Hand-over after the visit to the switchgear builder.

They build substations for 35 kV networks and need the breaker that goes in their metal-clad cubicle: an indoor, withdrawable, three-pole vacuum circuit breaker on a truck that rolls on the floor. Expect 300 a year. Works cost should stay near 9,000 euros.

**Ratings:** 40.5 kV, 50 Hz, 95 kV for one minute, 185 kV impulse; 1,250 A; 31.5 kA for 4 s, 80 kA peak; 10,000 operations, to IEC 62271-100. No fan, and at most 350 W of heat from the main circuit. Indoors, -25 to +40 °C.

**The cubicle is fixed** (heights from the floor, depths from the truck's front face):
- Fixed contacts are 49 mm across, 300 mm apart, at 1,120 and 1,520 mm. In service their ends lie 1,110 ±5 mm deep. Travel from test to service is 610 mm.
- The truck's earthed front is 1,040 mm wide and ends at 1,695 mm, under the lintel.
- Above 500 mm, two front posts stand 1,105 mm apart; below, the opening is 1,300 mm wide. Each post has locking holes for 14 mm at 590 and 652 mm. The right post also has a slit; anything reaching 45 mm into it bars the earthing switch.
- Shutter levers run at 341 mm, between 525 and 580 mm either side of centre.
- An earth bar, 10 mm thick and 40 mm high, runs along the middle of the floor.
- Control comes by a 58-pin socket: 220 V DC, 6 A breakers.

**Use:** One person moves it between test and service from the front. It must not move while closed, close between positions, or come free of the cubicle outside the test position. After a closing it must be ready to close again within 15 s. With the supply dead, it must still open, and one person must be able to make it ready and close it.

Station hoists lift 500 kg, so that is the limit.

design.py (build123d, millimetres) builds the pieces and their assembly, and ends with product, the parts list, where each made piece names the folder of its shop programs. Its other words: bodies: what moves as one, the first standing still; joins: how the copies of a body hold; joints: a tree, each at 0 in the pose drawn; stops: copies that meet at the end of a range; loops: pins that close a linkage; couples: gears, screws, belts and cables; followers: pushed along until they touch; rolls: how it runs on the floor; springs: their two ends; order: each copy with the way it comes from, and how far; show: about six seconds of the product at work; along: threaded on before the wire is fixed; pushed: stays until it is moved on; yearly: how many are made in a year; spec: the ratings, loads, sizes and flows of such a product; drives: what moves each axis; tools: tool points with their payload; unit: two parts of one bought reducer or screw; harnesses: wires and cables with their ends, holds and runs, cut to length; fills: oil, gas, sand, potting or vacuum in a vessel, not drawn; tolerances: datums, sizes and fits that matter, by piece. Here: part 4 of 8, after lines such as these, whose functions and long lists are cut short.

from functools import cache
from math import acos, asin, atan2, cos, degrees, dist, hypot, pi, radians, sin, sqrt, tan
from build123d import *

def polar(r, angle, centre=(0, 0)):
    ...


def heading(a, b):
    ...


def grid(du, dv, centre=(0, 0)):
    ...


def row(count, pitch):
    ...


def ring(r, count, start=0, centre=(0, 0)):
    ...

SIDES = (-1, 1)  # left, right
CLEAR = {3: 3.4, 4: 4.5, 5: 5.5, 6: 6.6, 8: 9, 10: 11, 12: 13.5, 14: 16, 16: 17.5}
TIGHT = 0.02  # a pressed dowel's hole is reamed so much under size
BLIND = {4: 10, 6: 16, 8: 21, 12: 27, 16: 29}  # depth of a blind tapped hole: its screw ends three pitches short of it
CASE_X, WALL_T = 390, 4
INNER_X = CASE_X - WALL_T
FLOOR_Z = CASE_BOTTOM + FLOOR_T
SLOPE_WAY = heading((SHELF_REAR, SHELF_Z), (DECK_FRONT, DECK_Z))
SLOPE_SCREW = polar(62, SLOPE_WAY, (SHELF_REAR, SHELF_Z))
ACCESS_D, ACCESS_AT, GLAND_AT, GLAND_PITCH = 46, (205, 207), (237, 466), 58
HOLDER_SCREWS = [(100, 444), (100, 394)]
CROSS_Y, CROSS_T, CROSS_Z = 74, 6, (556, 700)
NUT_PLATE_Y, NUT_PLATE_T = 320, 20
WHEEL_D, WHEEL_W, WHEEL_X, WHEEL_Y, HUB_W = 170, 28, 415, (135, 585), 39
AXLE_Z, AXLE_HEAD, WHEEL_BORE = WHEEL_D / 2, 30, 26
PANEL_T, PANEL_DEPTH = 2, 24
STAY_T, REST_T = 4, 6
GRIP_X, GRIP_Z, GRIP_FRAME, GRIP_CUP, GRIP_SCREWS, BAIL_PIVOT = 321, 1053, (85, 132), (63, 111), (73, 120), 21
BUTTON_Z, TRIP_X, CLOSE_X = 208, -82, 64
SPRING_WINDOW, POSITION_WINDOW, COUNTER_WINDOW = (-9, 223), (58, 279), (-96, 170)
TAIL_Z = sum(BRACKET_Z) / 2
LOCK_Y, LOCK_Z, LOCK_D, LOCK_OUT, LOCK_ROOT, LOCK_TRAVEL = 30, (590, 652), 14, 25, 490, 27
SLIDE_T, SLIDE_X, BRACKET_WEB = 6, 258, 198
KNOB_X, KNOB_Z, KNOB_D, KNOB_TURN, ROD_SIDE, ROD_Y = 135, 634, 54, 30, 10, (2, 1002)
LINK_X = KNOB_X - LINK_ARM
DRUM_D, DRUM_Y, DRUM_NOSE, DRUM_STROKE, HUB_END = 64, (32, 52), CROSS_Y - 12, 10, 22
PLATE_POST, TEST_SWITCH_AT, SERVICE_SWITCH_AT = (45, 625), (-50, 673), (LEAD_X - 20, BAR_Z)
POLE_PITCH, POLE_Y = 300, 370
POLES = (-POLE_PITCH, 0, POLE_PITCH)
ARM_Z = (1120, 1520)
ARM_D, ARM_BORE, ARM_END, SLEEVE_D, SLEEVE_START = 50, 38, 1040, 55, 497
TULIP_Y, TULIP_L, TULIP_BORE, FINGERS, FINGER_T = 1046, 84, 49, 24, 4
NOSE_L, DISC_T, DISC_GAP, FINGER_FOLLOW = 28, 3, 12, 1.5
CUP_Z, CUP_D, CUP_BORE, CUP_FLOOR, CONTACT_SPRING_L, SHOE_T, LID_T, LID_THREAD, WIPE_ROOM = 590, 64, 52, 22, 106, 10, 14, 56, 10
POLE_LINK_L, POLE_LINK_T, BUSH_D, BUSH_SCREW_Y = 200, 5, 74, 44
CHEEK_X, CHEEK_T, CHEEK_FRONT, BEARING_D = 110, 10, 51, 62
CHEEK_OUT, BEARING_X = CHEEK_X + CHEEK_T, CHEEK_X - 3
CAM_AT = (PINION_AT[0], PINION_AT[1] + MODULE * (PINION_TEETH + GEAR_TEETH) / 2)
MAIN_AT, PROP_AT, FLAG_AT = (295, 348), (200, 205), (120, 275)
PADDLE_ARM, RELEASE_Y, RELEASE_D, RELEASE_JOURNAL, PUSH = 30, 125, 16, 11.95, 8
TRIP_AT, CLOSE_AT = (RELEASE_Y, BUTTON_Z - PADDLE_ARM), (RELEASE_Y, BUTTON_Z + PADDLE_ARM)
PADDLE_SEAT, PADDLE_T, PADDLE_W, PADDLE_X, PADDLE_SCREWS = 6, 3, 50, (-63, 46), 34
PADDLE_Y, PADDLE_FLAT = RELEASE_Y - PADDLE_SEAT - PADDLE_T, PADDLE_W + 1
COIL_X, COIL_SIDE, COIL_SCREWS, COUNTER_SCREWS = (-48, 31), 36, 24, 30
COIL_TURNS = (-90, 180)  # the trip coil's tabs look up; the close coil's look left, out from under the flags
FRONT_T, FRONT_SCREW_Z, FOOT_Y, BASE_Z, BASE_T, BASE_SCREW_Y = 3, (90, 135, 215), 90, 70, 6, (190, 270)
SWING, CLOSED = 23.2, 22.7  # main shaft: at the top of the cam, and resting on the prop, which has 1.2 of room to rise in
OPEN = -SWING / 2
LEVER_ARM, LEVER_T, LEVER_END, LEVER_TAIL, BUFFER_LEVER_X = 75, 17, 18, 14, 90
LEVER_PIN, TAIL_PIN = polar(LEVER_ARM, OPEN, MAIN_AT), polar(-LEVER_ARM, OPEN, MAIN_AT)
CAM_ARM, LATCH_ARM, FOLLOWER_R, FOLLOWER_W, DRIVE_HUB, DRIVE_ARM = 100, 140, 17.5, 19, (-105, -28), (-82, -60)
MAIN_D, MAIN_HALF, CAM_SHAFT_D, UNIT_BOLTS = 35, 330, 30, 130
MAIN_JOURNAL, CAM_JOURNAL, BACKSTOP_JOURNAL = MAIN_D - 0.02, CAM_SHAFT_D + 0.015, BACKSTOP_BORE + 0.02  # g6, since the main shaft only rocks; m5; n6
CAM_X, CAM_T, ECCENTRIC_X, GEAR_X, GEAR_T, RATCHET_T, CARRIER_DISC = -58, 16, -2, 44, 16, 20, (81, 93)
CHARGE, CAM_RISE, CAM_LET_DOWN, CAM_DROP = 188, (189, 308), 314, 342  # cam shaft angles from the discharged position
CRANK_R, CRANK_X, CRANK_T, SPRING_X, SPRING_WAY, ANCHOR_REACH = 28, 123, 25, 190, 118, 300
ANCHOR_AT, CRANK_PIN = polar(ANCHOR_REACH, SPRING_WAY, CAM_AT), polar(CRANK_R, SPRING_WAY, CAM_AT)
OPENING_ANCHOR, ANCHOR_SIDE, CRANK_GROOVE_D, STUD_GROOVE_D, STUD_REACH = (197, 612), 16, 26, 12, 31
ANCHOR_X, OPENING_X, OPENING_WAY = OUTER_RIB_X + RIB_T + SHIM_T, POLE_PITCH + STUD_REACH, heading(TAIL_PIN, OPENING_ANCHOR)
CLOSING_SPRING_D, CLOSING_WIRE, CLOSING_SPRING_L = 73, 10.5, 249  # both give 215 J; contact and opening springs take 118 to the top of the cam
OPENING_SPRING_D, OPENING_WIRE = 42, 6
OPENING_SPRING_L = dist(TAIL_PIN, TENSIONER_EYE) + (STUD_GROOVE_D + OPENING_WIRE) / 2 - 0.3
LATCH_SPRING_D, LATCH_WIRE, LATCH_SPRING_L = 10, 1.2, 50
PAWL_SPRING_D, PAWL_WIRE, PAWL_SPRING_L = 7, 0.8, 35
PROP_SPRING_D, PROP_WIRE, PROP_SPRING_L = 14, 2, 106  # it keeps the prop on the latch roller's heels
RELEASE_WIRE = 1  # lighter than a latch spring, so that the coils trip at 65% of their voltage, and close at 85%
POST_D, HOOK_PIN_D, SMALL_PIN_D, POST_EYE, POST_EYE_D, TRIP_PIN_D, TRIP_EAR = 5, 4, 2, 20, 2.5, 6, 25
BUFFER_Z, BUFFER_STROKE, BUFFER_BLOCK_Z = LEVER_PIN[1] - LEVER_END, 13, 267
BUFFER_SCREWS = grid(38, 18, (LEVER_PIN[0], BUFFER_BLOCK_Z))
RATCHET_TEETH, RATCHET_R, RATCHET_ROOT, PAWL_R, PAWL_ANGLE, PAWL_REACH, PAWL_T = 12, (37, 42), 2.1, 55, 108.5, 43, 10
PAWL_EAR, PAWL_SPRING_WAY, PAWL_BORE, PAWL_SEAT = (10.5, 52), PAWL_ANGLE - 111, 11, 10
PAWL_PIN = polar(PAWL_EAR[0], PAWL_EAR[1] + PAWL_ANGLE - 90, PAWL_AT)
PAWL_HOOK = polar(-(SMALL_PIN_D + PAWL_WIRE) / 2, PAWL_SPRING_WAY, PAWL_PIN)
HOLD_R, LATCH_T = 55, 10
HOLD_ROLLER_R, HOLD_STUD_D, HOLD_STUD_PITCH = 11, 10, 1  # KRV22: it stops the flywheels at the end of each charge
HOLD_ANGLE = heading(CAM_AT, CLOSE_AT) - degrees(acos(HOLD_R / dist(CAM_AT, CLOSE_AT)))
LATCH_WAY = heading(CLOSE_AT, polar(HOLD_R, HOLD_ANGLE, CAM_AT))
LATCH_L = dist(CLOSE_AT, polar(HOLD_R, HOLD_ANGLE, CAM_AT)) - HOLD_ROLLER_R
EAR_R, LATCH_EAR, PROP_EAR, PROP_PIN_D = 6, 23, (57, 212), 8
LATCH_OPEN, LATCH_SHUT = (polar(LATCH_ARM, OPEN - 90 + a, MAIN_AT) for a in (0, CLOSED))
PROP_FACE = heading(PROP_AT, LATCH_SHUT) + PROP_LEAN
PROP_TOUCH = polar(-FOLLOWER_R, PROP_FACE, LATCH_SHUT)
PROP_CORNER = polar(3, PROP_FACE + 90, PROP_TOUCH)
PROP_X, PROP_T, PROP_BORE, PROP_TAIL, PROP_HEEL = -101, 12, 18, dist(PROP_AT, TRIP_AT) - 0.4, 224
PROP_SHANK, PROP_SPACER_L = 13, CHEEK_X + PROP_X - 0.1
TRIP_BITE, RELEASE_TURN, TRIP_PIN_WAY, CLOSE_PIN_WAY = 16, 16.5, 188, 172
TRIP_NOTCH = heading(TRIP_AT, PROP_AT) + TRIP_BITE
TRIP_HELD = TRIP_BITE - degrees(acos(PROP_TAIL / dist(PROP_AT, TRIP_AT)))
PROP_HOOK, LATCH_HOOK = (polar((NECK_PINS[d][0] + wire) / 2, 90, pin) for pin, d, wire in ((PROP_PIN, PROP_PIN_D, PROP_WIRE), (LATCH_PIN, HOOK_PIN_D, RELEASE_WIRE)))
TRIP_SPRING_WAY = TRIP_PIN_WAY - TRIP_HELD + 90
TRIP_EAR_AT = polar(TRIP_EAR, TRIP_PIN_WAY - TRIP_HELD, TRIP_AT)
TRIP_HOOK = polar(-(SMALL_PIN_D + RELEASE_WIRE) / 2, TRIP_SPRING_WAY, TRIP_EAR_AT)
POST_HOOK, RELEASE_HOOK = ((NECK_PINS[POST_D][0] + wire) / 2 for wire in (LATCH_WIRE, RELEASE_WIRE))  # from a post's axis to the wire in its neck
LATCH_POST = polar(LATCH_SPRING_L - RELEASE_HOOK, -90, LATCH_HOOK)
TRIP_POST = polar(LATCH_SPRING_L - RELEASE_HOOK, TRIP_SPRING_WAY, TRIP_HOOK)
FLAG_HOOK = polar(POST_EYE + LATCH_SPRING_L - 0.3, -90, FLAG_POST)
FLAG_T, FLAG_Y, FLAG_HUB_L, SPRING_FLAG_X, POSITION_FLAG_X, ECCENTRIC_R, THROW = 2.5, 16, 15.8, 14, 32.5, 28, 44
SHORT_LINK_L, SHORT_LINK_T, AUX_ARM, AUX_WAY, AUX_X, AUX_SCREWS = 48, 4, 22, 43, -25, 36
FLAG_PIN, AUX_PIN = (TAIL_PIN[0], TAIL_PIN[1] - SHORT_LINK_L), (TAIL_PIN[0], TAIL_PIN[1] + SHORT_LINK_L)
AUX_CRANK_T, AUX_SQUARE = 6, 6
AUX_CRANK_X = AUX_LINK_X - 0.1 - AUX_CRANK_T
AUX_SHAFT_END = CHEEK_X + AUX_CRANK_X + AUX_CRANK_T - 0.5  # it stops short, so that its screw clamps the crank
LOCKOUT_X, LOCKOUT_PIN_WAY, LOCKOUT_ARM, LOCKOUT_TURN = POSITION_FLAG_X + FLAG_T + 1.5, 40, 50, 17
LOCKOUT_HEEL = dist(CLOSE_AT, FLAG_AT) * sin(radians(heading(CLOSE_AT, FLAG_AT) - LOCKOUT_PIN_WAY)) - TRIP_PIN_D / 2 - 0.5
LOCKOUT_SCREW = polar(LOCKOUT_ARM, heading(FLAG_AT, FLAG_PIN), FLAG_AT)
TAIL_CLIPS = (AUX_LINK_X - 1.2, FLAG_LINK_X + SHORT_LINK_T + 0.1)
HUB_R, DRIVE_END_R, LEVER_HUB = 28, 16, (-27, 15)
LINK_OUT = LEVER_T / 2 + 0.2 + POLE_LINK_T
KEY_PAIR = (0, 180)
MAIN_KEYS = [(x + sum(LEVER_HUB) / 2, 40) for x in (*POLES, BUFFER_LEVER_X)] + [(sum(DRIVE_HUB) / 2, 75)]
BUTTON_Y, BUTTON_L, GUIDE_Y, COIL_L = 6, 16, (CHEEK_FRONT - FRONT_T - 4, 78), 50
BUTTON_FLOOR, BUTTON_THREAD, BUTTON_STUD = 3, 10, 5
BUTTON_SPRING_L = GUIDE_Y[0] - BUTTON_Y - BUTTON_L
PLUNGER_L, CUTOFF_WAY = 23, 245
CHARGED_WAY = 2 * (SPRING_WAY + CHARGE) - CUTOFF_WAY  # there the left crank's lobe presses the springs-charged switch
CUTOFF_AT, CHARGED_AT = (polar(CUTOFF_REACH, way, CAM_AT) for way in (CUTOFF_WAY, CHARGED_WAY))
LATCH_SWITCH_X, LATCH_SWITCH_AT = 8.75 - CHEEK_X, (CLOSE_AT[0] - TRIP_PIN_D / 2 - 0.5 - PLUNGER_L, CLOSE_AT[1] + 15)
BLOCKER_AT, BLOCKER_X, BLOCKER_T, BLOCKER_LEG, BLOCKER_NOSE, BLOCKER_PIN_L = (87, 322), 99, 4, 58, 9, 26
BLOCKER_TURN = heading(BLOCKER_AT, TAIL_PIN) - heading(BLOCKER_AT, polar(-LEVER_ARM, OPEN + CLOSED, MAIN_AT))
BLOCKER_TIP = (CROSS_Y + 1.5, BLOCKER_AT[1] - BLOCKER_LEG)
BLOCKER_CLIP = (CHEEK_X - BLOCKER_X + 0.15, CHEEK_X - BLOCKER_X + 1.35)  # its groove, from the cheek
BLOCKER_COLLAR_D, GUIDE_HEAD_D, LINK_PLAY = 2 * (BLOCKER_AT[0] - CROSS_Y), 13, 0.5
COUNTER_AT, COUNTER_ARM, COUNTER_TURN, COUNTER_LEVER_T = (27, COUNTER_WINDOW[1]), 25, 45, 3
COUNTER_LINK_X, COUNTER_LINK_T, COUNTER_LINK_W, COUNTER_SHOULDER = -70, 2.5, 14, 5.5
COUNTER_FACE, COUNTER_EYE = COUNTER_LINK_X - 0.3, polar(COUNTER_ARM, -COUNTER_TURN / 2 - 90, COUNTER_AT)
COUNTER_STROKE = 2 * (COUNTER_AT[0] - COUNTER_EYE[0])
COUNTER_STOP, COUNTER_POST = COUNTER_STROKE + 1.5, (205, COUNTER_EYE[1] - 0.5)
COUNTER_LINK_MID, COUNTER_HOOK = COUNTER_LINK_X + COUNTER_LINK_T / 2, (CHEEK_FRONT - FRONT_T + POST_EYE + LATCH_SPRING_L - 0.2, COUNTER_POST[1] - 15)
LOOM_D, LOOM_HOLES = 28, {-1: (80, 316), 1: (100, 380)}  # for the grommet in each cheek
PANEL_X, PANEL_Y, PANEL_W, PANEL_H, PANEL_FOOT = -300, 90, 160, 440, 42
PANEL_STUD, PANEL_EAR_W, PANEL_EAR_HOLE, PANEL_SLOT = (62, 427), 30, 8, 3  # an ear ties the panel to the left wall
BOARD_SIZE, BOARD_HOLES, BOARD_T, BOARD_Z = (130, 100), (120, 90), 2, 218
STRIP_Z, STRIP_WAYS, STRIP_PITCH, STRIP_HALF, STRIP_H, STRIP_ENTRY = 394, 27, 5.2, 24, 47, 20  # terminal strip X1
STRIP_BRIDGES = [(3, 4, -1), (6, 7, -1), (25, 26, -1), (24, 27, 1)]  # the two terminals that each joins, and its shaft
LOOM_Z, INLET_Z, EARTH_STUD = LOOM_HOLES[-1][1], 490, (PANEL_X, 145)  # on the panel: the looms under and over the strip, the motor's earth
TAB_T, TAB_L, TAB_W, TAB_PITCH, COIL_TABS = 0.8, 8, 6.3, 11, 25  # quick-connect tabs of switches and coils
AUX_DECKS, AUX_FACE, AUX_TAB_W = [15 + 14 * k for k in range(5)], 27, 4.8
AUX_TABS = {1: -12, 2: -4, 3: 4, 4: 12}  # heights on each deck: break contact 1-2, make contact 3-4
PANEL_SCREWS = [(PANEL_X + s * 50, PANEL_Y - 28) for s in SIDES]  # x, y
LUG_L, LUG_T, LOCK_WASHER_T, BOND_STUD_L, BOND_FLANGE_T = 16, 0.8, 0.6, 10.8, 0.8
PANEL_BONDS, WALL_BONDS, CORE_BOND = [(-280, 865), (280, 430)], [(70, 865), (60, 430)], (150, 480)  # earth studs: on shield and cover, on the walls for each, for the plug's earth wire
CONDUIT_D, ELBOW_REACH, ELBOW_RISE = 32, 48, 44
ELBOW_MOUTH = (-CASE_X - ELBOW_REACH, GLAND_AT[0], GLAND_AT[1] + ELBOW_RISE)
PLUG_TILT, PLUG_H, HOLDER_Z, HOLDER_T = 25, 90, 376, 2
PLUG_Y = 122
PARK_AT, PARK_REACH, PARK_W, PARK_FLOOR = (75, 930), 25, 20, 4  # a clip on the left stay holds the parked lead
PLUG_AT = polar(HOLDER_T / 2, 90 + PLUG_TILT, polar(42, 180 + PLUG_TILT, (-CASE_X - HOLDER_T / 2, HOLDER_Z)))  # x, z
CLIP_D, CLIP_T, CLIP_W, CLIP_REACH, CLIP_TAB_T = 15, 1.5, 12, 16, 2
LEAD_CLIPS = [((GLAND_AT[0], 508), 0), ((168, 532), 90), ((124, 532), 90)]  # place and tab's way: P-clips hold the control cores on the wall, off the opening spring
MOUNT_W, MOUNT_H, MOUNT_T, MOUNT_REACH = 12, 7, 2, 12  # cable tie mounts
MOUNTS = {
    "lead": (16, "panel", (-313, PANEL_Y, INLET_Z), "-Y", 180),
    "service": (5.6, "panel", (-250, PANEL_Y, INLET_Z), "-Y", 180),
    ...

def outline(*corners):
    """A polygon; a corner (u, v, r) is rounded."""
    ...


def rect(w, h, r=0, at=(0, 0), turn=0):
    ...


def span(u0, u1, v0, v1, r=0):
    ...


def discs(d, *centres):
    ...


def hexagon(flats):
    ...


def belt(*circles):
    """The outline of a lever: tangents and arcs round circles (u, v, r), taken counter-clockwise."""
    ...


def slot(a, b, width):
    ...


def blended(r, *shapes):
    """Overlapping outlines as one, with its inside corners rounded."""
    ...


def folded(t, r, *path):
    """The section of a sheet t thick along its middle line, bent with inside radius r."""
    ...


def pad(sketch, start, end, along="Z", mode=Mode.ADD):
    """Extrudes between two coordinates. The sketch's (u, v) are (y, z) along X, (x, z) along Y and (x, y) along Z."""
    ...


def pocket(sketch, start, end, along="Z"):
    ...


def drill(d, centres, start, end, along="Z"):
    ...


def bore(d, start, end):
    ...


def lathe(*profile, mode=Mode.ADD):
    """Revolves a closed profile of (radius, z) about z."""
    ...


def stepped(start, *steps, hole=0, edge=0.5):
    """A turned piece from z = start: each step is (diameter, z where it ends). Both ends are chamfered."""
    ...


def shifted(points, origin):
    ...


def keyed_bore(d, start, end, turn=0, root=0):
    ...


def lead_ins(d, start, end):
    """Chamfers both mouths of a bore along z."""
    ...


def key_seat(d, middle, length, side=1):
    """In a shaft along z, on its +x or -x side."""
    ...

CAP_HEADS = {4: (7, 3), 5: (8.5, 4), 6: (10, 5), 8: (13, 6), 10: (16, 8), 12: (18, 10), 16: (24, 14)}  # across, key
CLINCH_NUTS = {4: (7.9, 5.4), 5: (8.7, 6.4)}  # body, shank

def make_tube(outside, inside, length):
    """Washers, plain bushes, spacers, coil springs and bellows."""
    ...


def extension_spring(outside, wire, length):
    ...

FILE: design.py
def make_closing_spring():
    return extension_spring(CLOSING_SPRING_D, CLOSING_WIRE, CLOSING_SPRING_L)


def make_opening_spring():
    return extension_spring(OPENING_SPRING_D, OPENING_WIRE, OPENING_SPRING_L)


def make_latch_spring():
    return extension_spring(LATCH_SPRING_D, LATCH_WIRE, LATCH_SPRING_L)


def make_prop_spring():
    return extension_spring(PROP_SPRING_D, PROP_WIRE, PROP_SPRING_L)


def make_release_spring():
    return extension_spring(LATCH_SPRING_D, RELEASE_WIRE, LATCH_SPRING_L)


def make_pawl_spring():
    return extension_spring(PAWL_SPRING_D, PAWL_WIRE, PAWL_SPRING_L)


def make_eye_post():
    """A latch spring hooks into its cross hole."""
    with BuildPart() as p:
        stepped(0, (POST_D, POST_EYE + 3))
        drill(POST_EYE_D, [(0, POST_EYE)], -POST_D, POST_D, "X")
    return p.part


def make_button_spring():
    return make_tube(14, 12, BUTTON_SPRING_L)


def make_spring_anchor():
    """An opening spring's tensioner passes through it; its nut is reached through the cross plate's window."""
    long = INNER_X - ANCHOR_X
    with BuildPart() as p:
        pad(rect(ANCHOR_SIDE, ANCHOR_SIDE), 0, long)
        bore(8, 0, BLIND[8])
        bore(8, long - BLIND[8], long)
        cross_hole(8.5, OPENING_X - ANCHOR_X, 0, ANCHOR_SIDE)
    return p.part


def make_spring_stud():
    """Pressed into an outer lever's tail; an opening spring hooks into its groove. z = 0 is the lever's middle."""
    with BuildPart() as p:
        stepped(-LEVER_T / 2, (12.03, LEVER_T / 2), (16, STUD_REACH - 4), (STUD_GROOVE_D, STUD_REACH + 4), (16, STUD_REACH + 7))
    return p.part


def make_main_shaft():
    with BuildPart() as p:
        stepped(-MAIN_HALF, (MAIN_JOURNAL, MAIN_HALF), edge=1)
        for middle, long in MAIN_KEYS:
            for side in SIDES:
                key_seat(MAIN_D, middle, long, side)
    return p.part


def make_pole_lever():
    """The arm on +x lifts a pole; the tail takes an opening spring or the indicator pin."""
    with BuildPart() as p:
        pad(belt((LEVER_ARM, 0, LEVER_END), (0, 0, HUB_R), (-LEVER_ARM, 0, LEVER_TAIL), (0, 0, HUB_R)), -LEVER_T / 2, LEVER_T / 2)
        pad(discs(2 * HUB_R - 2), *LEVER_HUB)
        for turn in KEY_PAIR:
            keyed_bore(MAIN_D, *LEVER_HUB, turn)
        lead_ins(MAIN_D, *LEVER_HUB)
        drill(16, [(LEVER_ARM, 0)], -LEVER_T, LEVER_T)
        drill(12, [(-LEVER_ARM, 0)], -LEVER_T, LEVER_T)
        drill(8, [(0, 0)], 0, HUB_R, "Y")
    return p.part


def make_drive_lever():
    """z is the product's x. The cam roller stands on one face of the arm, the latch roller on the other."""
    left, right = DRIVE_ARM
    with BuildPart() as p:
        pad(belt((0, 0, HUB_R), (0, -LATCH_ARM, DRIVE_END_R)), left, right)
        pad(discs(2 * HUB_R - 2), *DRIVE_HUB)
        for turn in KEY_PAIR:
            keyed_bore(MAIN_D, *DRIVE_HUB, turn)
        lead_ins(MAIN_D, *DRIVE_HUB)
        drill(12, [(0, -CAM_ARM), (0, -LATCH_ARM)], left, right)
        drill(15, [(0, -CAM_ARM)], right - 8, right)
        drill(15, [(0, -LATCH_ARM)], left, left + 8)
    return p.part


def make_roller_stud():
    """z = 0 is the lever's face."""
    with BuildPart() as p:
        lathe((0, -21), (5, -21), (6, -20), (6, -10.5), (4.7, -10.5), (4.7, -7.5), (7.49, -7.5), (7.49, FOLLOWER_W), (0, FOLLOWER_W))
        pad(hexagon(22), FOLLOWER_W, FOLLOWER_W + 4)
    return p.part


def make_track_roller():
    with BuildPart() as p:
        stepped(0, (27, 0.5), (2 * FOLLOWER_R, FOLLOWER_W - 0.5), (27, FOLLOWER_W), hole=15, edge=0)
    return p.part


def make_hold_roller():
    with BuildPart() as p:
        stepped(-23, (HOLD_STUD_D, 0), (17.5, 1), (2 * HOLD_ROLLER_R, 13))
        pocket(hexagon(5), 9, 13)
    return p.part


def make_shaft_ring():
    return make_tube(42, MAIN_D + 0.2, BEARING_X + DRIVE_HUB[0])


def make_flange_unit():
    """The housing of a two-bolt flange bearing unit 207."""
    with BuildPart() as p:
        pad(belt((0, UNIT_BOLTS / 2, 15.5), (0, 0, 45), (0, -UNIT_BOLTS / 2, 15.5), (0, 0, 45)), 0, 16)
        pad(discs(88), 16, 34)
        bore(47.1, 0, 34)
        drill(16, ring(UNIT_BOLTS / 2, 2, 90), 0, 16)
    return p.part


def make_pole_link():
    with BuildPart() as p:
        pad(slot((0, 0), (0, POLE_LINK_L), 32), 0, POLE_LINK_T)
        drill(16, [(0, 0), (0, POLE_LINK_L)], 0, POLE_LINK_T)
    return p.part


def make_link_pin():
    with BuildPart() as p:
        stepped(-LINK_OUT - 3, (22, -LINK_OUT), (15.95, LINK_OUT), (12, LINK_OUT + 1.35), (15.95, LINK_OUT + 4))
    return p.part


def make_tail_pin():
    """Pressed into the middle lever; it works the auxiliary switch and the position flag."""
    left, right = TAIL_CLIPS
    with BuildPart() as p:
        stepped(left - 2, (11.95, left - 0.05), (9, left + 1.1), (11.95, -LEVER_T / 2), (12.03, LEVER_T / 2), (11.95, right), (9, right + 1.15), (11.95, right + 3))
    return p.part


def make_short_link():
    with BuildPart() as p:
        pad(belt((0, 0, 11), (0, SHORT_LINK_L, 9)), 0, SHORT_LINK_T)
        bore(12.2, 0, SHORT_LINK_T)
        drill(8.2, [(0, SHORT_LINK_L)], 0, SHORT_LINK_T)
    return p.part


def make_aux_switch():
    """z = 0 lies on the left cheek. All tabs look to the front, where a hand reaches them."""
    long = CHEEK_X + AUX_X
    with BuildPart() as p:
        pad(rect(40, 50, 6), 0, long)
        for deck in AUX_DECKS:
            pad(rect(2 * AUX_FACE, 30, 2), deck - 5, deck + 5)
            for v in AUX_TABS.values():
                pad(rect(TAB_T, AUX_TAB_W, at=(v, deck)), -AUX_FACE - TAB_L, -AUX_FACE, "X")
        bore(10.1, 12, long)
        drill(5, ring(AUX_SCREWS / 2, 2, 90), 0, 12)
    return p.part


def make_aux_rotor():
    with BuildPart() as p:
        stepped(12.1, (10, CHEEK_X + AUX_CRANK_X))
        pad(rect(AUX_SQUARE, AUX_SQUARE, 1), CHEEK_X + AUX_CRANK_X, AUX_SHAFT_END)
        bore(4, AUX_SHAFT_END - BLIND[4], AUX_SHAFT_END)
    return p.part


def make_aux_crank():
    with BuildPart() as p:
        pad(belt((0, 0, 10), (AUX_ARM, 0, 8)), 0, AUX_CRANK_T)
        pocket(rect(AUX_SQUARE + 0.2, AUX_SQUARE + 0.2, 1), 0, AUX_CRANK_T)
        drill(6, [(AUX_ARM, 0)], 0, AUX_CRANK_T)
    return p.part


def flag_face(side, wide, low, high):
    """The face of a flag, folded from the front of its arm toward +z or -z."""
    t, front = FLAG_T, FLAG_Y - FLAG_AT[0]
    pad(folded(t, t, (0, t / 2), (front + t / 2, t / 2), (front + t / 2, t / 2 + side * 10)), -12, 12, "Y")
    pad(span(low - FLAG_AT[1], high - FLAG_AT[1], t / 2 + side * 6, t / 2 + side * wide, 2), front, front + t, "X")


def make_charge_flag():
    rest = CAM_AT[1] + ECCENTRIC_R - FLAG_AT[1]
    with BuildPart() as p:
        flag_face(-1, 50, SPRING_WINDOW[1] - 21, FLAG_AT[1] + 15)
        pad(span(0, 135, rest, rest + 12, 3), 0, FLAG_T)
        pad(discs(32), 0, FLAG_T)
        bore(20, 0, FLAG_T)
        drill(3, shifted([polar(0.7, -90, FLAG_HOOK)], FLAG_AT), 0, FLAG_T)
    return p.part


def make_position_flag():
    pin = shifted([FLAG_PIN], FLAG_AT)[0]
    with BuildPart() as p:
        flag_face(1, 45, POSITION_WINDOW[1] - 53, POSITION_WINDOW[1] + 20)
        pad(belt((0, 0, 16), (*pin, 8)), 0, FLAG_T)
        bore(20, 0, FLAG_T)
        drill(6, [pin], 0, FLAG_T)
        drill(CLEAR[5], shifted([LOCKOUT_SCREW], FLAG_AT), 0, FLAG_T)
    return p.part


def make_close_lockout():
    """A screw head on the position flag holds it up while the breaker is open.

    Once that has closed, its weight drops the heel over the close shaft's pin. The slot lets it wait there until the button is let go.
    """
    way, play = heading(FLAG_AT, LOCKOUT_SCREW), 1
    head, low = (polar(LOCKOUT_ARM, a) for a in (way, way - LOCKOUT_TURN))
    heel = outline((0, 0), polar(LOCKOUT_ARM, LOCKOUT_PIN_WAY - 83), (LOCKOUT_ARM, 0)) & discs(2 * LOCKOUT_HEEL)
    with BuildPart() as p:
        pad(blended(1, belt((0, 0, 16), (*low, 13), (*head, 16)), heel), 0, FLAG_T)
        bore(20, 0, FLAG_T)
        pocket(slot(polar(play, heading(head, low), head), low, CAP_HEADS[5][0] + 2 * play), 0, FLAG_T)
    return p.part


def make_knob_lockout():
    """Unless the contacts are open, its nose stands in the trip link's window, so the knob can free neither lead screw nor guide bar.

    The nose's underside is level when the breaker is closed, and hooks when a welded contact holds it part way.
    """
    way, reach = heading(BLOCKER_AT, TAIL_PIN), dist(BLOCKER_AT, TAIL_PIN)
    tip = shifted([BLOCKER_TIP], BLOCKER_AT)[0]
    brow = polar(BLOCKER_NOSE, 90, tip)
    leg = outline((*tip, 1), (*polar(28, BLOCKER_TURN, tip), 4), (16, 4), (-7, 0), polar(12, BLOCKER_TURN, brow), (*brow, 2))
    with BuildPart() as p:
        pad(blended(2, belt((0, 0, 11), (*polar(reach + 1, way), 12)), leg), 0, BLOCKER_T)
        bore(12, 0, BLOCKER_T)
        pocket(slot(polar(reach - 7, way), polar(reach + 1, way), 12.3), 0, BLOCKER_T)
    return p.part


def make_lockout_pivot():
    """Pressed into the right cheek, whose inner face is z = 0."""
    with BuildPart() as p:
        stepped(0.5 - CHEEK_T, (10.02, 0), (BLOCKER_COLLAR_D, CHEEK_X - BLOCKER_X - BLOCKER_T - 0.1), (11.9, BLOCKER_CLIP[0]), (9, BLOCKER_CLIP[1]),
                (11.9, BLOCKER_CLIP[1] + 2.5))
    return p.part

def make_flag_hub():
    with BuildPart() as p:
        stepped(-FLAG_HUB_L, (25, 0), (19.9, FLAG_T), hole=16, edge=0.3)
    return p.part


def make_prop():
    """Drawn as it stands when it holds the breaker closed. Its face leans, so the roller throws it off when the half-shaft lets go."""
    corner, heel = shifted([PROP_CORNER, polar(16, PROP_FACE - 90, PROP_TOUCH)], PROP_AT)
    lead = heading(PROP_AT, TRIP_AT) % 360 + degrees(asin(RELEASE_D / 2 / dist(PROP_AT, TRIP_AT)))
    with BuildSketch() as tail:
        with BuildLine():
            ThreePointArc(*[polar(PROP_TAIL, a) for a in (lead, (lead + PROP_HEEL) / 2, PROP_HEEL)])
            Polyline(polar(PROP_TAIL, PROP_HEEL), (0, 0), polar(15, lead - 70), polar(PROP_TAIL - 14, lead), polar(PROP_TAIL, lead))
        make_face()
    with BuildPart() as p:
        pad(blended(3.5, outline((0, 0), (0, -17), heel, corner), tail.sketch, discs(36)), 0, PROP_T)
        bore(PROP_BORE, 0, PROP_T)
        drill(PROP_PIN_D, [polar(*PROP_EAR)], 0, PROP_T)
    return p.part


def make_prop_stud():
    """z = 0 is the left cheek's inner face. Of the prop's 6.4 kN, the fitted shank takes the shear and the clamped spacer the moment."""
    head = PROP_SPACER_L + PROP_T + 0.2
    with BuildPart() as p:
        stepped(-CHEEK_T - 12, (12, 3 - CHEEK_T), (PROP_SHANK - 0.03, PROP_SPACER_L), (PROP_BORE - 0.05, head), (25, head + 4))
    return p.part


def make_prop_spacer():
    return make_tube(32, PROP_SHANK, PROP_SPACER_L)


def release_shaft(paddle_x):
    """A shaft with a flat on -x for its paddle."""
    shoulder = CHEEK_X - 2.1
    stepped(-CHEEK_OUT, (RELEASE_JOURNAL, CHEEK_OUT))
    stepped(-shoulder, (RELEASE_D, shoulder))
    pocket(span(-RELEASE_D, -PADDLE_SEAT, -8, 8), paddle_x - PADDLE_FLAT / 2, paddle_x + PADDLE_FLAT / 2)
    drill(5, [(0, paddle_x + s * PADDLE_SCREWS / 2) for s in SIDES], -8, 8, "X")


def cross_hole(d, z, turn, reach):
    extrude(Rot(0, 0, turn) * (Plane.YZ * discs(d, (0, z))), reach, both=True, mode=Mode.SUBTRACT)


def make_trip_shaft():
    """Drawn latched. Half of it is cut away where the prop's tail passes."""
    with BuildPart() as p:
        release_shaft(PADDLE_X[0])
        pocket(rect(10, 20, at=polar(5, TRIP_NOTCH), turn=TRIP_NOTCH), PROP_X - 1, PROP_X + PROP_T + 1)
        cross_hole(TRIP_PIN_D - TIGHT, LINK_X, TRIP_PIN_WAY, 9)
    return p.part


def make_close_shaft():
    with BuildPart() as p:
        release_shaft(PADDLE_X[1])
        cross_hole(TRIP_PIN_D - TIGHT, LINK_X, CLOSE_PIN_WAY, 9)
        cross_hole(TRIP_PIN_D - TIGHT, LOCKOUT_X + FLAG_T / 2, LOCKOUT_PIN_WAY, 9)
        cross_hole(TRIP_PIN_D - TIGHT, LATCH_SWITCH_X, 90, 9)
    return p.part


def make_trip_pin():
    """The trip shaft's lever, on which its spring and the racking interlock pull. z = 0 is the shaft's axis."""
    with BuildPart() as p:
        stepped(-RELEASE_D / 2, (TRIP_PIN_D, 70 - RELEASE_D / 2))
        cross_hole(SMALL_PIN_D - TIGHT, TRIP_EAR, 90, TRIP_PIN_D)
    return p.part


def make_close_latch():
    """Its nose points along +x, and is an arc about the pivot, so that the coil needn't push the charged springs back."""
    ear = polar(LATCH_EAR, -LATCH_WAY)
    nose = outline((0, -9), (LATCH_L + 1, -7), (LATCH_L + 1, 7), (0, 10)) & discs(2 * LATCH_L)
    with BuildPart() as p:
        pad(blended(4.5, nose, discs(28), belt((0, 0, EAR_R), (*ear, EAR_R), (ear[0], 0, EAR_R))), 0, LATCH_T)
        fillet(p.edges().filter_by(Axis.Z).filter_by(lambda edge: edge.center().X > LATCH_L - 1 and abs(edge.center().Y) > 1), 1)
        bore(RELEASE_D, 0, LATCH_T)
        drill(HOOK_PIN_D, [ear], 0, LATCH_T)
        extrude(Rot(0, 0, CLOSE_PIN_WAY - LATCH_WAY) * (Plane.YZ * discs(TRIP_PIN_D + 0.2, (0, LATCH_T / 2))), RELEASE_D, mode=Mode.SUBTRACT)
    return p.part


def make_paddle():
    """A button and a coil push on it side by side."""
    with BuildPart() as p:
        pad(span(-PADDLE_W / 2, PADDLE_W / 2, -8, PADDLE_ARM + 8, 2), 0, PADDLE_T)
        drill(CLEAR[5], ring(PADDLE_SCREWS / 2, 2), 0, PADDLE_T)
    return p.part


def make_flange_bush():
    with BuildPart() as p:
        stepped(-2, (22, 0), (16.03, CHEEK_T), hole=12, edge=0.3)
    return p.part


def make_button():
    """z = 0 is its face."""
    with BuildPart() as p:
        lathe((0, 0), (12, 0, 2), (12, BUTTON_L), (0, BUTTON_L))
        bore(BUTTON_STUD, BUTTON_FLOOR, BUTTON_L)
    return p.part


def make_button_rod():
    """z is the product's y. Its shoulder stops on the guide after the push."""
    seat = BUTTON_Y + BUTTON_L
    with BuildPart() as p:
        stepped(seat - BUTTON_THREAD, (BUTTON_STUD, seat), (10, GUIDE_Y[0] - PUSH), (7.9, GUIDE_Y[1]), (6, GUIDE_Y[1] + 0.75), (7.9, PADDLE_Y), edge=0)
        fillet(p.edges().sort_by(Axis.Z)[-1], 3)
    return p.part


def make_button_guide():
    with BuildPart() as p:
        pad(hexagon(22), -4, 0)
        pad(discs(16), 0, GUIDE_Y[1] - GUIDE_Y[0] - 4)
        bore(8, -4, GUIDE_Y[1] - GUIDE_Y[0])
    return p.part


def make_coil():
    """Its two tabs stand on +x."""
    with BuildPart() as p:
        pad(rect(COIL_SIDE, COIL_SIDE, 3), 0, COIL_L)
        for z in row(2, TAB_PITCH):
            pad(rect(TAB_T, TAB_W, at=(0, COIL_TABS + z)), COIL_SIDE / 2, COIL_SIDE / 2 + TAB_L, "X")
        bore(12.1, 12, COIL_L - 4)
        bore(6.1, 12, COIL_L)
        drill(4, ring(COIL_SCREWS / 2, 2, 0), 0, 8)
    return p.part


def make_coil_plunger():
    with BuildPart() as p:
        stepped(12, (12, COIL_L - 4 - PUSH), (6, PADDLE_Y - CHEEK_FRONT), edge=0)
        fillet(p.edges().sort_by(Axis.Z)[-1], 2)
    return p.part


def make_counter():
    """z = 0 lies on the front plate."""
    with BuildPart() as p:
        pad(rect(36, 24, 2), 0, 42)
        pad(rect(12, COUNTER_SCREWS + 16, 2), 0, 2)
        pocket(rect(28, 10, 1), 41, 42)
        drill(5.1, [(0, CHEEK_FRONT - FRONT_T - COUNTER_AT[0])], -14, 18, "X")
        drill(CLEAR[3], ring(COUNTER_SCREWS / 2 + 3, 2, 90), 0, 2)
    return p.part


def make_counter_lever():
    """The counter's shaft and lever; z is the product's x."""
    face = COUNTER_FACE
    with BuildPart() as p:
        pad(discs(5), COUNTER_WINDOW[0] - 13.9, face)
        pad(slot((0, 0), (COUNTER_ARM, 0), 10), face - COUNTER_LEVER_T, face)
        drill(4, [(COUNTER_ARM, 0)], face - COUNTER_LEVER_T, face)
    return p.part


def make_counter_link():
    """It slides through the front plate and on its post. The hook is open, so the opening blow never reaches the counter."""
    (nose, _), (post, level), half = COUNTER_EYE, COUNTER_POST, COUNTER_LINK_W / 2
    reach, top = polar(LATCH_ARM, OPEN - 90 + SWING, MAIN_AT)
    hook = reach + DRIVE_END_R - COUNTER_STROKE
    with BuildPart() as p:
        pad(outline((nose - half, level - half, 2), (hook + 2 * half, level - half, 8), (hook + 2 * half, top + half, 3), (hook, top + half, 3),
                    (hook, level + half, 8), (nose - half, level + half, 2)), 0, COUNTER_LINK_T)
        pad(slot(COUNTER_HOOK, (COUNTER_HOOK[0], level), 9), 0, COUNTER_LINK_T)
        drill(3, [polar(0.8, 0, COUNTER_HOOK)], 0, COUNTER_LINK_T)
        pocket(span(nose - COUNTER_SHOULDER / 2, nose + 27, level - 4.4, level + 4.4, 1), 0, COUNTER_LINK_T)
        pocket(slot((post - COUNTER_STOP, level), COUNTER_POST, COUNTER_SHOULDER + 0.3), 0, COUNTER_LINK_T)
    return p.part


def make_counter_post():
    """Pressed into the left cheek, whose inner face is z = 0."""
    end = CHEEK_X + COUNTER_FACE
    with BuildPart() as p:
        stepped(0.5 - CHEEK_T, (10.02, 0), (14, end))
        bore(4, end - BLIND[4], end)
    return p.part


def make_opening_stop():
    with BuildPart() as p:
        stepped(0, (24, 30))
        bore(12, 0, 22)
    return p.part


def make_buffer_block():
    """The origin lies on the buffer's axis; the +x face is screwed to the right cheek."""
    face = CHEEK_X - BUFFER_LEVER_X
    with BuildPart() as p:
        pad(span(-20, face, -27, 27, 2), -18, 18)
        bore(25, -18, 18)
        drill(8, shifted(BUFFER_SCREWS, (LEVER_PIN[0], BUFFER_BLOCK_Z)), face - BLIND[8], face, "X")
    return p.part


def make_buffer():
    """z = 0 is the top of its block."""
    with BuildPart() as p:
        stepped(-70, (25, 20))
        pad(hexagon(32), 0, 8)
        bore(8.1, -30, 20)
        bore(16.1, -31, BUFFER_STROKE - 24)
    return p.part


def make_buffer_rod():
    top = BUFFER_Z - BUFFER_BLOCK_Z - 18
    with BuildPart() as p:
        stepped(-30, (16, -24), (8, top - 8), (16, top))
    return p.part


# ======== Control wiring

def make_wiring_panel():
    t, wall, (stud_y, stud_z) = PANEL_T, -INNER_X - PANEL_X, shifted([PANEL_STUD], (PANEL_Y, FLOOR_Z))[0]
    with BuildPart() as p:
        pad(folded(t, t, (-PANEL_FOOT, t / 2), (t / 2, t / 2), (t / 2, PANEL_H)), -PANEL_W / 2, PANEL_W / 2, "X")
        pad(folded(t, t, (wall + t / 2, -PANEL_FOOT), (wall + t / 2, t / 2), (0, t / 2)), stud_z - PANEL_EAR_W / 2, stud_z + PANEL_EAR_W / 2)
        fillet(p.edges().filter_by(Axis.Y).group_by(Axis.Z)[-1], 4)
        drill(PANEL_EAR_HOLE, [(stud_y, stud_z)], wall, wall + t, "X")
        for x, y in shifted(PANEL_SCREWS, (PANEL_X, PANEL_Y)):
            pocket(slot((x - PANEL_SLOT / 2, y), (x + PANEL_SLOT / 2, y), CLEAR[6]), 0, t)
        drill(4.2, grid(*BOARD_HOLES, (0, BOARD_Z - FLOOR_Z)), 0, t, "Y")
        for d, centres in PANEL_NUTS.items():
            drill(CLINCH_NUTS[d][1], shifted(centres, (PANEL_X, FLOOR_Z)), 0, t, "Y")
    return p.part


def make_control_board():  # the motor's fuse and suppression, the releases' diodes, and the anti-pump relay
    with BuildPart() as p:
        pad(rect(*BOARD_SIZE), 0, BOARD_T)
        drill(3.2, grid(*BOARD_HOLES), 0, BOARD_T)
    return p.part


def make_din_rail():
    """DIN rail 35 x 7.5."""
    with BuildPart() as p:
        pad(folded(1, 0.5, (-17.5, 7), (-13, 7), (-13, 0.5), (13, 0.5), (13, 7), (17.5, 7)), -PANEL_W / 2, PANEL_W / 2, "X")
        for x in range(-50, 51, 25):
            pocket(slot((x - 4.85, 0), (x + 4.85, 0), 5.3), 0, 1)
    return p.part


def make_terminal_strip():
    """It clips on a DIN rail whose back lies on z = 0, between two end clamps as wide as a terminal."""
    xs, half, edge = row(STRIP_WAYS, STRIP_PITCH), (STRIP_WAYS / 2 + 1) * STRIP_PITCH, STRIP_HALF
    with BuildPart() as p:
        pad(outline((-edge, 4.5), (-16.5, 4.5), (-16.5, 6.5), (-17.6, 6.5), (-17.6, 7.5), (17.6, 7.5), (17.6, 6.5), (16.5, 6.5), (16.5, 4.5), (edge, 4.5),
                    (edge, 32), (14, STRIP_H), (-14, STRIP_H), (-edge, 32)), -half, half, "X")
        drill(3.6, [(x, s * 9) for x in xs for s in SIDES], STRIP_H - 7, STRIP_H)
        for s in SIDES:
            drill(4.4, [(x, STRIP_ENTRY) for x in xs], s * (edge - 10), s * edge, "Y")
        for a, b, shaft in STRIP_BRIDGES:
            pad(span(xs[a - 1] - 2, xs[b - 1] + 2, shaft, 4 * shaft), STRIP_H, STRIP_H + 1)
    return p.part


def barrel_height(d):
    return d / 2 + 0.2


def make_earth_lug(d):
    """A ring lug M5; its barrel lies toward -x."""
    with BuildPart() as p:
        pad(belt((0, 0, 5), (-9, 0, 2)), 0, LUG_T)
        pad(discs(d, (0, barrel_height(d))), -LUG_L, -8, "X")
        bore(5.3, 0, LUG_T)
    return p.part


def make_loom_clip():
    """The loom runs along y; the doubled tab lies toward +x."""
    middle, half = (0, CLIP_D / 2 + CLIP_T), CLIP_W / 2
    with BuildPart() as p:
        pad(discs(CLIP_D + 2 * CLIP_T, middle), -half, half, "Y")
        pad(outline((0, -half), (CLIP_REACH + half, -half, 4), (CLIP_REACH + half, half, 4), (0, half)), 0, CLIP_TAB_T)
        drill(CLIP_D, [middle], -half, half, "Y")
        drill(CLEAR[5], [(CLIP_REACH, 0)], 0, CLIP_TAB_T)
    return p.part


def make_tie_mount():
    """The bundle runs along y over the bridge, clear of the screw's head on +y; the tie passes under the bridge."""
    half = MOUNT_W / 2
    with BuildPart() as p:
        pad(outline((-half, -half), (half, -half), (half, MOUNT_REACH + half, 4), (-half, MOUNT_REACH + half, 4)), 0, MOUNT_T)
        pad(outline((-half, 0), (half, 0), (half, MOUNT_H, 1.5), (-half, MOUNT_H, 1.5)), -half, half, "X")
        pocket(span(-3, 3, MOUNT_T, MOUNT_H - 2.5), -half, half, "X")
        drill(CLEAR[5], [(0, MOUNT_REACH)], 0, MOUNT_T)
    return p.part


def make_grommet():
    with BuildPart() as p:
        stepped(-2, (LOOM_D + 6, 0), (LOOM_D, CHEEK_T), (LOOM_D + 6, CHEEK_T + 2), hole=LOOM_D - 6)
    return p.part


def hose(path, outside, inside):
    section = Plane(path @ 0, z_dir=path % 0) * (discs(outside) - discs(inside))
    sweep(section, path)


def make_conduit_elbow():
    """Its flange lies on z = 0, and its mouth looks along +y."""
    with BuildPart() as p:
        with BuildLine() as path:
            FilletPolyline((0, 0, 0), (0, 0, ELBOW_REACH), (0, ELBOW_RISE, ELBOW_REACH), radius=26)
        hose(path.wire(), 46, CONDUIT_D)
        pad(rect(GLAND_PITCH + 14, GLAND_PITCH + 14, 7) - discs(CONDUIT_D), 0, 4)
        pad(discs(ACCESS_D - 0.5) - discs(CONDUIT_D), -WALL_T - 2, 0)  # lines the hole in the wall
        drill(CLEAR[4], grid(GLAND_PITCH, GLAND_PITCH), 0, 4)
    return p.part


@cache
def lead_path():
    """It loops from the elbow's mouth, at the origin, through its clip to the parked plug. Its length of 1350 follows the truck's whole travel."""
    start = Vector(ELBOW_MOUTH)
    (x0, z0), (x1, z1) = (polar(h, 90 + PLUG_TILT, PLUG_AT) for h in (PLUG_H + 2, PLUG_H - 14))
    mouth, end = Vector(x0, PLUG_Y, z0) - start, Vector(x1, PLUG_Y, z1) - start
    above, below = (Vector(-CASE_X - STAY_T - PARK_REACH, PARK_AT[0], PARK_AT[1] + s * PARK_W) - start for s in (1, -1))
    rise, fall = [(-436, 270, 720), (-428, 305, 930), (-425, 275, 1028), (-422, 190, 1065), (-420, 108, 1030)], [(-442, 92, 740), (-484, 114, 560), (-487, 120, 500)]  # behind the shield
    with BuildLine() as path:
        Line((0, 0, -14), (0, 0, 2))
        Spline((0, 0, 2), *[Vector(c) - start for c in rise], above, tangents=((0, 0, 1), (0, 0, -1)))
        Line(above, below)
        Spline(below, *[Vector(c) - start for c in fall], mouth, tangents=((0, 0, -1), (end - mouth).normalized()))
        Line(mouth, end)
    return path.wire()


def make_control_lead():
    """The flexible conduit round the control cores."""
    path = lead_path()
    with BuildPart() as p:
        hose(path, CONDUIT_D, CONDUIT_D - 6)
    return p.part


def make_conduit_clip():  # the conduit snaps in, and runs along y
    half = PARK_W / 2
    with BuildPart() as p:
        pad(blended(3, discs(CONDUIT_D + 6, (0, PARK_REACH)), span(-half, half, 0, PARK_REACH)), -half, half, "Y")
        drill(CONDUIT_D, [(0, PARK_REACH)], -half, half, "Y")
        pocket(rect(CONDUIT_D - 4, PARK_W), PARK_REACH, PARK_REACH + CONDUIT_D)
        bore(11, PARK_FLOOR, PARK_REACH)
        bore(CLEAR[5], 0, PARK_FLOOR)
    return p.part


def make_control_plug():
    """z = 0 is the rim of its hood; the insert stands out below."""
    with BuildPart() as p:
        pad(outline((-60, 0), (60, 0), (60, 45, 10), (30, PLUG_H - 18, 10), (-30, PLUG_H - 18, 10), (-60, 45, 10)), -23, 23, "X")
        pad(discs(44), PLUG_H - 18, PLUG_H)
        pad(rect(34, 104, 3), -12, 0)
        bore(CONDUIT_D, PLUG_H - 14, PLUG_H)
    return p.part


def make_plug_holder():  # the plug is parked in its window; the origin is its corner
    t = HOLDER_T
    with BuildPart() as p:
        pad(folded(t, t, (0, 80), (0, 0), polar(70, 180 + PLUG_TILT)), -64, 64, "Y")
        seat = Pos(PLUG_AT[0] + CASE_X + t / 2, 0, PLUG_AT[1] - HOLDER_Z) * Rot(0, -PLUG_TILT, 0)
        extrude(seat * rect(34.2, 104.2, 3), 2 * t, both=True, mode=Mode.SUBTRACT)
        drill(CLEAR[6], shifted(HOLDER_SCREWS, (PLUG_Y, HOLDER_Z)), -t, t, "X")
    return p.part


# ======== Places

WAYS = {"+X": ((0, 1, 0), (1, 0, 0)), "-X": ((0, 1, 0), (-1, 0, 0)), "+Y": ((1, 0, 0), (0, 1, 0)), "-Y": ((1, 0, 0), (0, -1, 0)),
        "+Z": ((1, 0, 0), (0, 0, 1)), "-Z": ((1, 0, 0), (0, 0, -1))}
OUT = {-1: "-X", 1: "+X"}


def at(x, y, z, way="+Z", turn=0):
    """Puts a piece's origin there, with its z along the way, turned about it."""
    return Plane((x, y, z), *WAYS[way]).location * Rot(0, 0, turn)


def axial(x, point=(0, 0), turn=0):
    return at(x, *point, "+X", turn)


def radial(x, point, angle):
    return Plane((x, *point), (0, *polar(1, angle + 90)), (0, *polar(1, angle))).location


def on_slope(x):
    return radial(x, SLOPE_SCREW, SLOPE_WAY + 90)


def facing(y, points, way="-Y"):
    return [at(x, y, z, way) for x, z in points]


def both(x, points, inward=False):
    """On the left, then on the right."""
    return [at(s * x, *point, OUT[-s if inward else s]) for s in SIDES for point in points]


def flanks(x, t):
    return [axial(-x - t), axial(x)]


def end_for_end(x, y, z):
    return Pos(x, y, z) * Rot(0, 180 if x < 0 else 0, 0)


def mount_place(name):
    _, _, foot, way, turn = MOUNTS[name]
    return at(*foot, way, turn)


def mount_screws(wall):
    return [tuple((mount_place(name) * Pos(0, MOUNT_REACH, 0)).position) for name in MOUNTS if MOUNTS[name][1] == wall]


def in_poles(z, way="+Z", points=((0, 0),)):
    return [at(x + u, POLE_Y + v, z, way) for x in POLES for u, v in points]


def on_arms(*ys):
    return [at(x, y, z, "+Y") for x in POLES for z in ARM_Z for y in ys]


UPPER_PIN = (POLE_Y, LEVER_PIN[1] + sqrt(POLE_LINK_L ** 2 - (POLE_Y - LEVER_PIN[0]) ** 2))
LEVERS = (*POLES, BUFFER_LEVER_X)
PADDLES = [Pos(0, *TRIP_AT) * Rot(-TRIP_HELD, 0, 0) * at(PADDLE_X[0], -PADDLE_SEAT, 0, "-Y"), Pos(0, *CLOSE_AT) * at(PADDLE_X[1], -PADDLE_SEAT, 0, "-Y", 180)]
BUTTONS = [(TRIP_X, BUTTON_Z), (CLOSE_X, BUTTON_Z)]
COILS = [at(x, CHEEK_FRONT, BUTTON_Z, "+Y", turn) for x, turn in zip(COIL_X, COIL_TURNS)]
GRIPS = [at(s * GRIP_X, 0, GRIP_Z, "-Y", 90 + 90 * s) for s in SIDES]
GRIP_FIXINGS = [c for s in SIDES for c in grid(*GRIP_SCREWS, (s * GRIP_X, GRIP_Z))]
AXLES = [(y, AXLE_Z) for y in WHEEL_Y]
SWITCHES = [at(TEST_SWITCH_AT[0], CROSS_Y + CROSS_T, TEST_SWITCH_AT[1], "-Y"), at(SERVICE_SWITCH_AT[0], NUT_PLATE_Y, SERVICE_SWITCH_AT[1], "+Y", 90),
            radial(CHEEK_OUT + 8.75, CUTOFF_AT, CUTOFF_WAY + 180),
            radial(-CHEEK_OUT - 8.75, CHARGED_AT, CHARGED_WAY + 180),
            at(LATCH_SWITCH_X, *LATCH_SWITCH_AT, "+Y", 90)]  # test position, service position, motor cut-off, springs charged, close latch
PLATE_SPRING_Y = CROSS_Y - 13.8
PROP_SPRING_X, RELEASE_SPRING_X, PAWL_SPRING_X = -81, CHEEK_OUT - 33, CARRIER_DISC[1] - 28
PROP_SPRING = radial(PROP_SPRING_X, PROP_HOOK, -90)
RELEASE_SPRINGS = [radial(RELEASE_SPRING_X, TRIP_HOOK, TRIP_SPRING_WAY), radial(RELEASE_SPRING_X, LATCH_HOOK, -90), at(COUNTER_LINK_MID, *COUNTER_HOOK, "-Y")]
LATCH_SPRINGS = [at(SPRING_FLAG_X + FLAG_T / 2, *FLAG_HOOK), at(PLATE_POST[0] + POST_HOOK, PLATE_SPRING_Y, PLATE_POST[1], "-X", 90)]
PAWL_X = CARRIER_DISC[0] - 0.1 - PAWL_T
PAWL_SPRING = radial(PAWL_SPRING_X, PAWL_HOOK, PAWL_SPRING_WAY)
CRANKS = [at(s * CRANK_X, *CAM_AT, OUT[s], s * SPRING_WAY) for s in SIDES]
CRANK_HOOK_R = (CRANK_GROOVE_D + CLOSING_WIRE) / 2  # the pin turns in the sheave, so the spring pulls on its axis
CRANK_HOOK = polar(-CRANK_HOOK_R, SPRING_WAY, CRANK_PIN)
CLOSING_SPRINGS = [radial(s * SPRING_X, CRANK_HOOK, SPRING_WAY) for s in SIDES]
ADJUSTER_EYE = polar(CLOSING_SPRING_L, SPRING_WAY, CRANK_HOOK)
OPENING_SPRINGS = [radial(s * OPENING_X, polar(-(STUD_GROOVE_D + OPENING_WIRE) / 2, OPENING_WAY, TAIL_PIN), OPENING_WAY) for s in SIDES]
LOCK_SPRINGS = both(BRACKET_WEB, [(LOCK_Y, TAIL_Z)])
DRUM_SPRING = at(KNOB_X, HUB_END, KNOB_Z, "+Y")
BUTTON_SPRINGS = facing(BUTTON_Y + BUTTON_L, BUTTONS, "+Y")
CONTACT_SPRINGS = in_poles(CUP_Z + CUP_FLOOR)

FINGER_PLACES = [arm * Rot(0, 0, k * 360 / FINGERS) * Plane((0, 0, 0), (0, 0, 1), (0, 1, 0)).location for arm in on_arms(TULIP_Y) for k in range(FINGERS)]
DISC_Y = ARM_END + NOSE_L
FRONT_Y = CHEEK_FRONT - FRONT_T
CHEEK_MID = CHEEK_X + CHEEK_T / 2
BOARD_POINTS, STANDOFF_L = grid(*BOARD_HOLES, (PANEL_X, BOARD_Z)), 10
PANEL_NUTS = {4: ring(50, 2, 0, (PANEL_X, STRIP_Z)), 5: [EARTH_STUD, *[(x, z) for x, _, z in mount_screws("panel")]]}  # DIN rail; earth lug and tie mounts
BOARD_Y = PANEL_Y + PANEL_T - STANDOFF_L
# Earth studs, masked for the coat: shield, cover, the wall's end of each one's lead, the plug's earth wire. The leads hang down from their lugs.
BOND_STUDS = [*[at(x, PANEL_T, z, "+Y", -90) for x, z in PANEL_BONDS], *[at(s * INNER_X, *point, OUT[-s], -90 * s) for s, point in zip(SIDES, WALL_BONDS)],
              axial(-INNER_X, CORE_BOND)]
EARTH_SEATS = [stud * Pos(0, 0, BOND_FLANGE_T) for stud in BOND_STUDS] + [at(EARTH_STUD[0], PANEL_Y, EARTH_STUD[1], "-Y", 180)]
WELD_STUDS = [*BOND_STUDS, axial(-INNER_X, PANEL_STUD), *[axial(-INNER_X, polar(CLIP_REACH, turn, point)) for point, turn in LEAD_CLIPS]]  # then the wiring panel's and the P-clips'
LOOM_CLIPS = [axial(BOND_FLANGE_T - INNER_X, *clip) for clip in LEAD_CLIPS]
CONTROL_PLUG = Pos(PLUG_AT[0], PLUG_Y, PLUG_AT[1]) * Rot(0, -PLUG_TILT, 0)
EARTH_LUGS = [seat * Pos(0, 0, LOCK_WASHER_T) for seat in EARTH_SEATS]
STUD_NUTS = [*[lug * Pos(0, 0, LUG_T) for lug in EARTH_LUGS[:-1]], axial(PANEL_T - INNER_X, PANEL_STUD), *[clip * Pos(CLIP_REACH, 0, CLIP_TAB_T) for clip in LOOM_CLIPS]]
HOLD_ROLLER_AT = polar(HOLD_R, HOLD_ANGLE - CHARGE, CAM_AT)
FOLLOWERS = [axial(DRIVE_ARM[1], polar(CAM_ARM, OPEN - 90, MAIN_AT)), at(DRIVE_ARM[0], *LATCH_OPEN, "-X")]  # on the cam, on the prop
CHEEK_POSTS = [at(RELEASE_SPRING_X, *post, "-X") for post in (LATCH_POST, TRIP_POST)]
SMALL_PINS = [at(PAWL_SPRING_X, *PAWL_PIN, "-X"), at(RELEASE_SPRING_X, *TRIP_EAR_AT, "-X")]
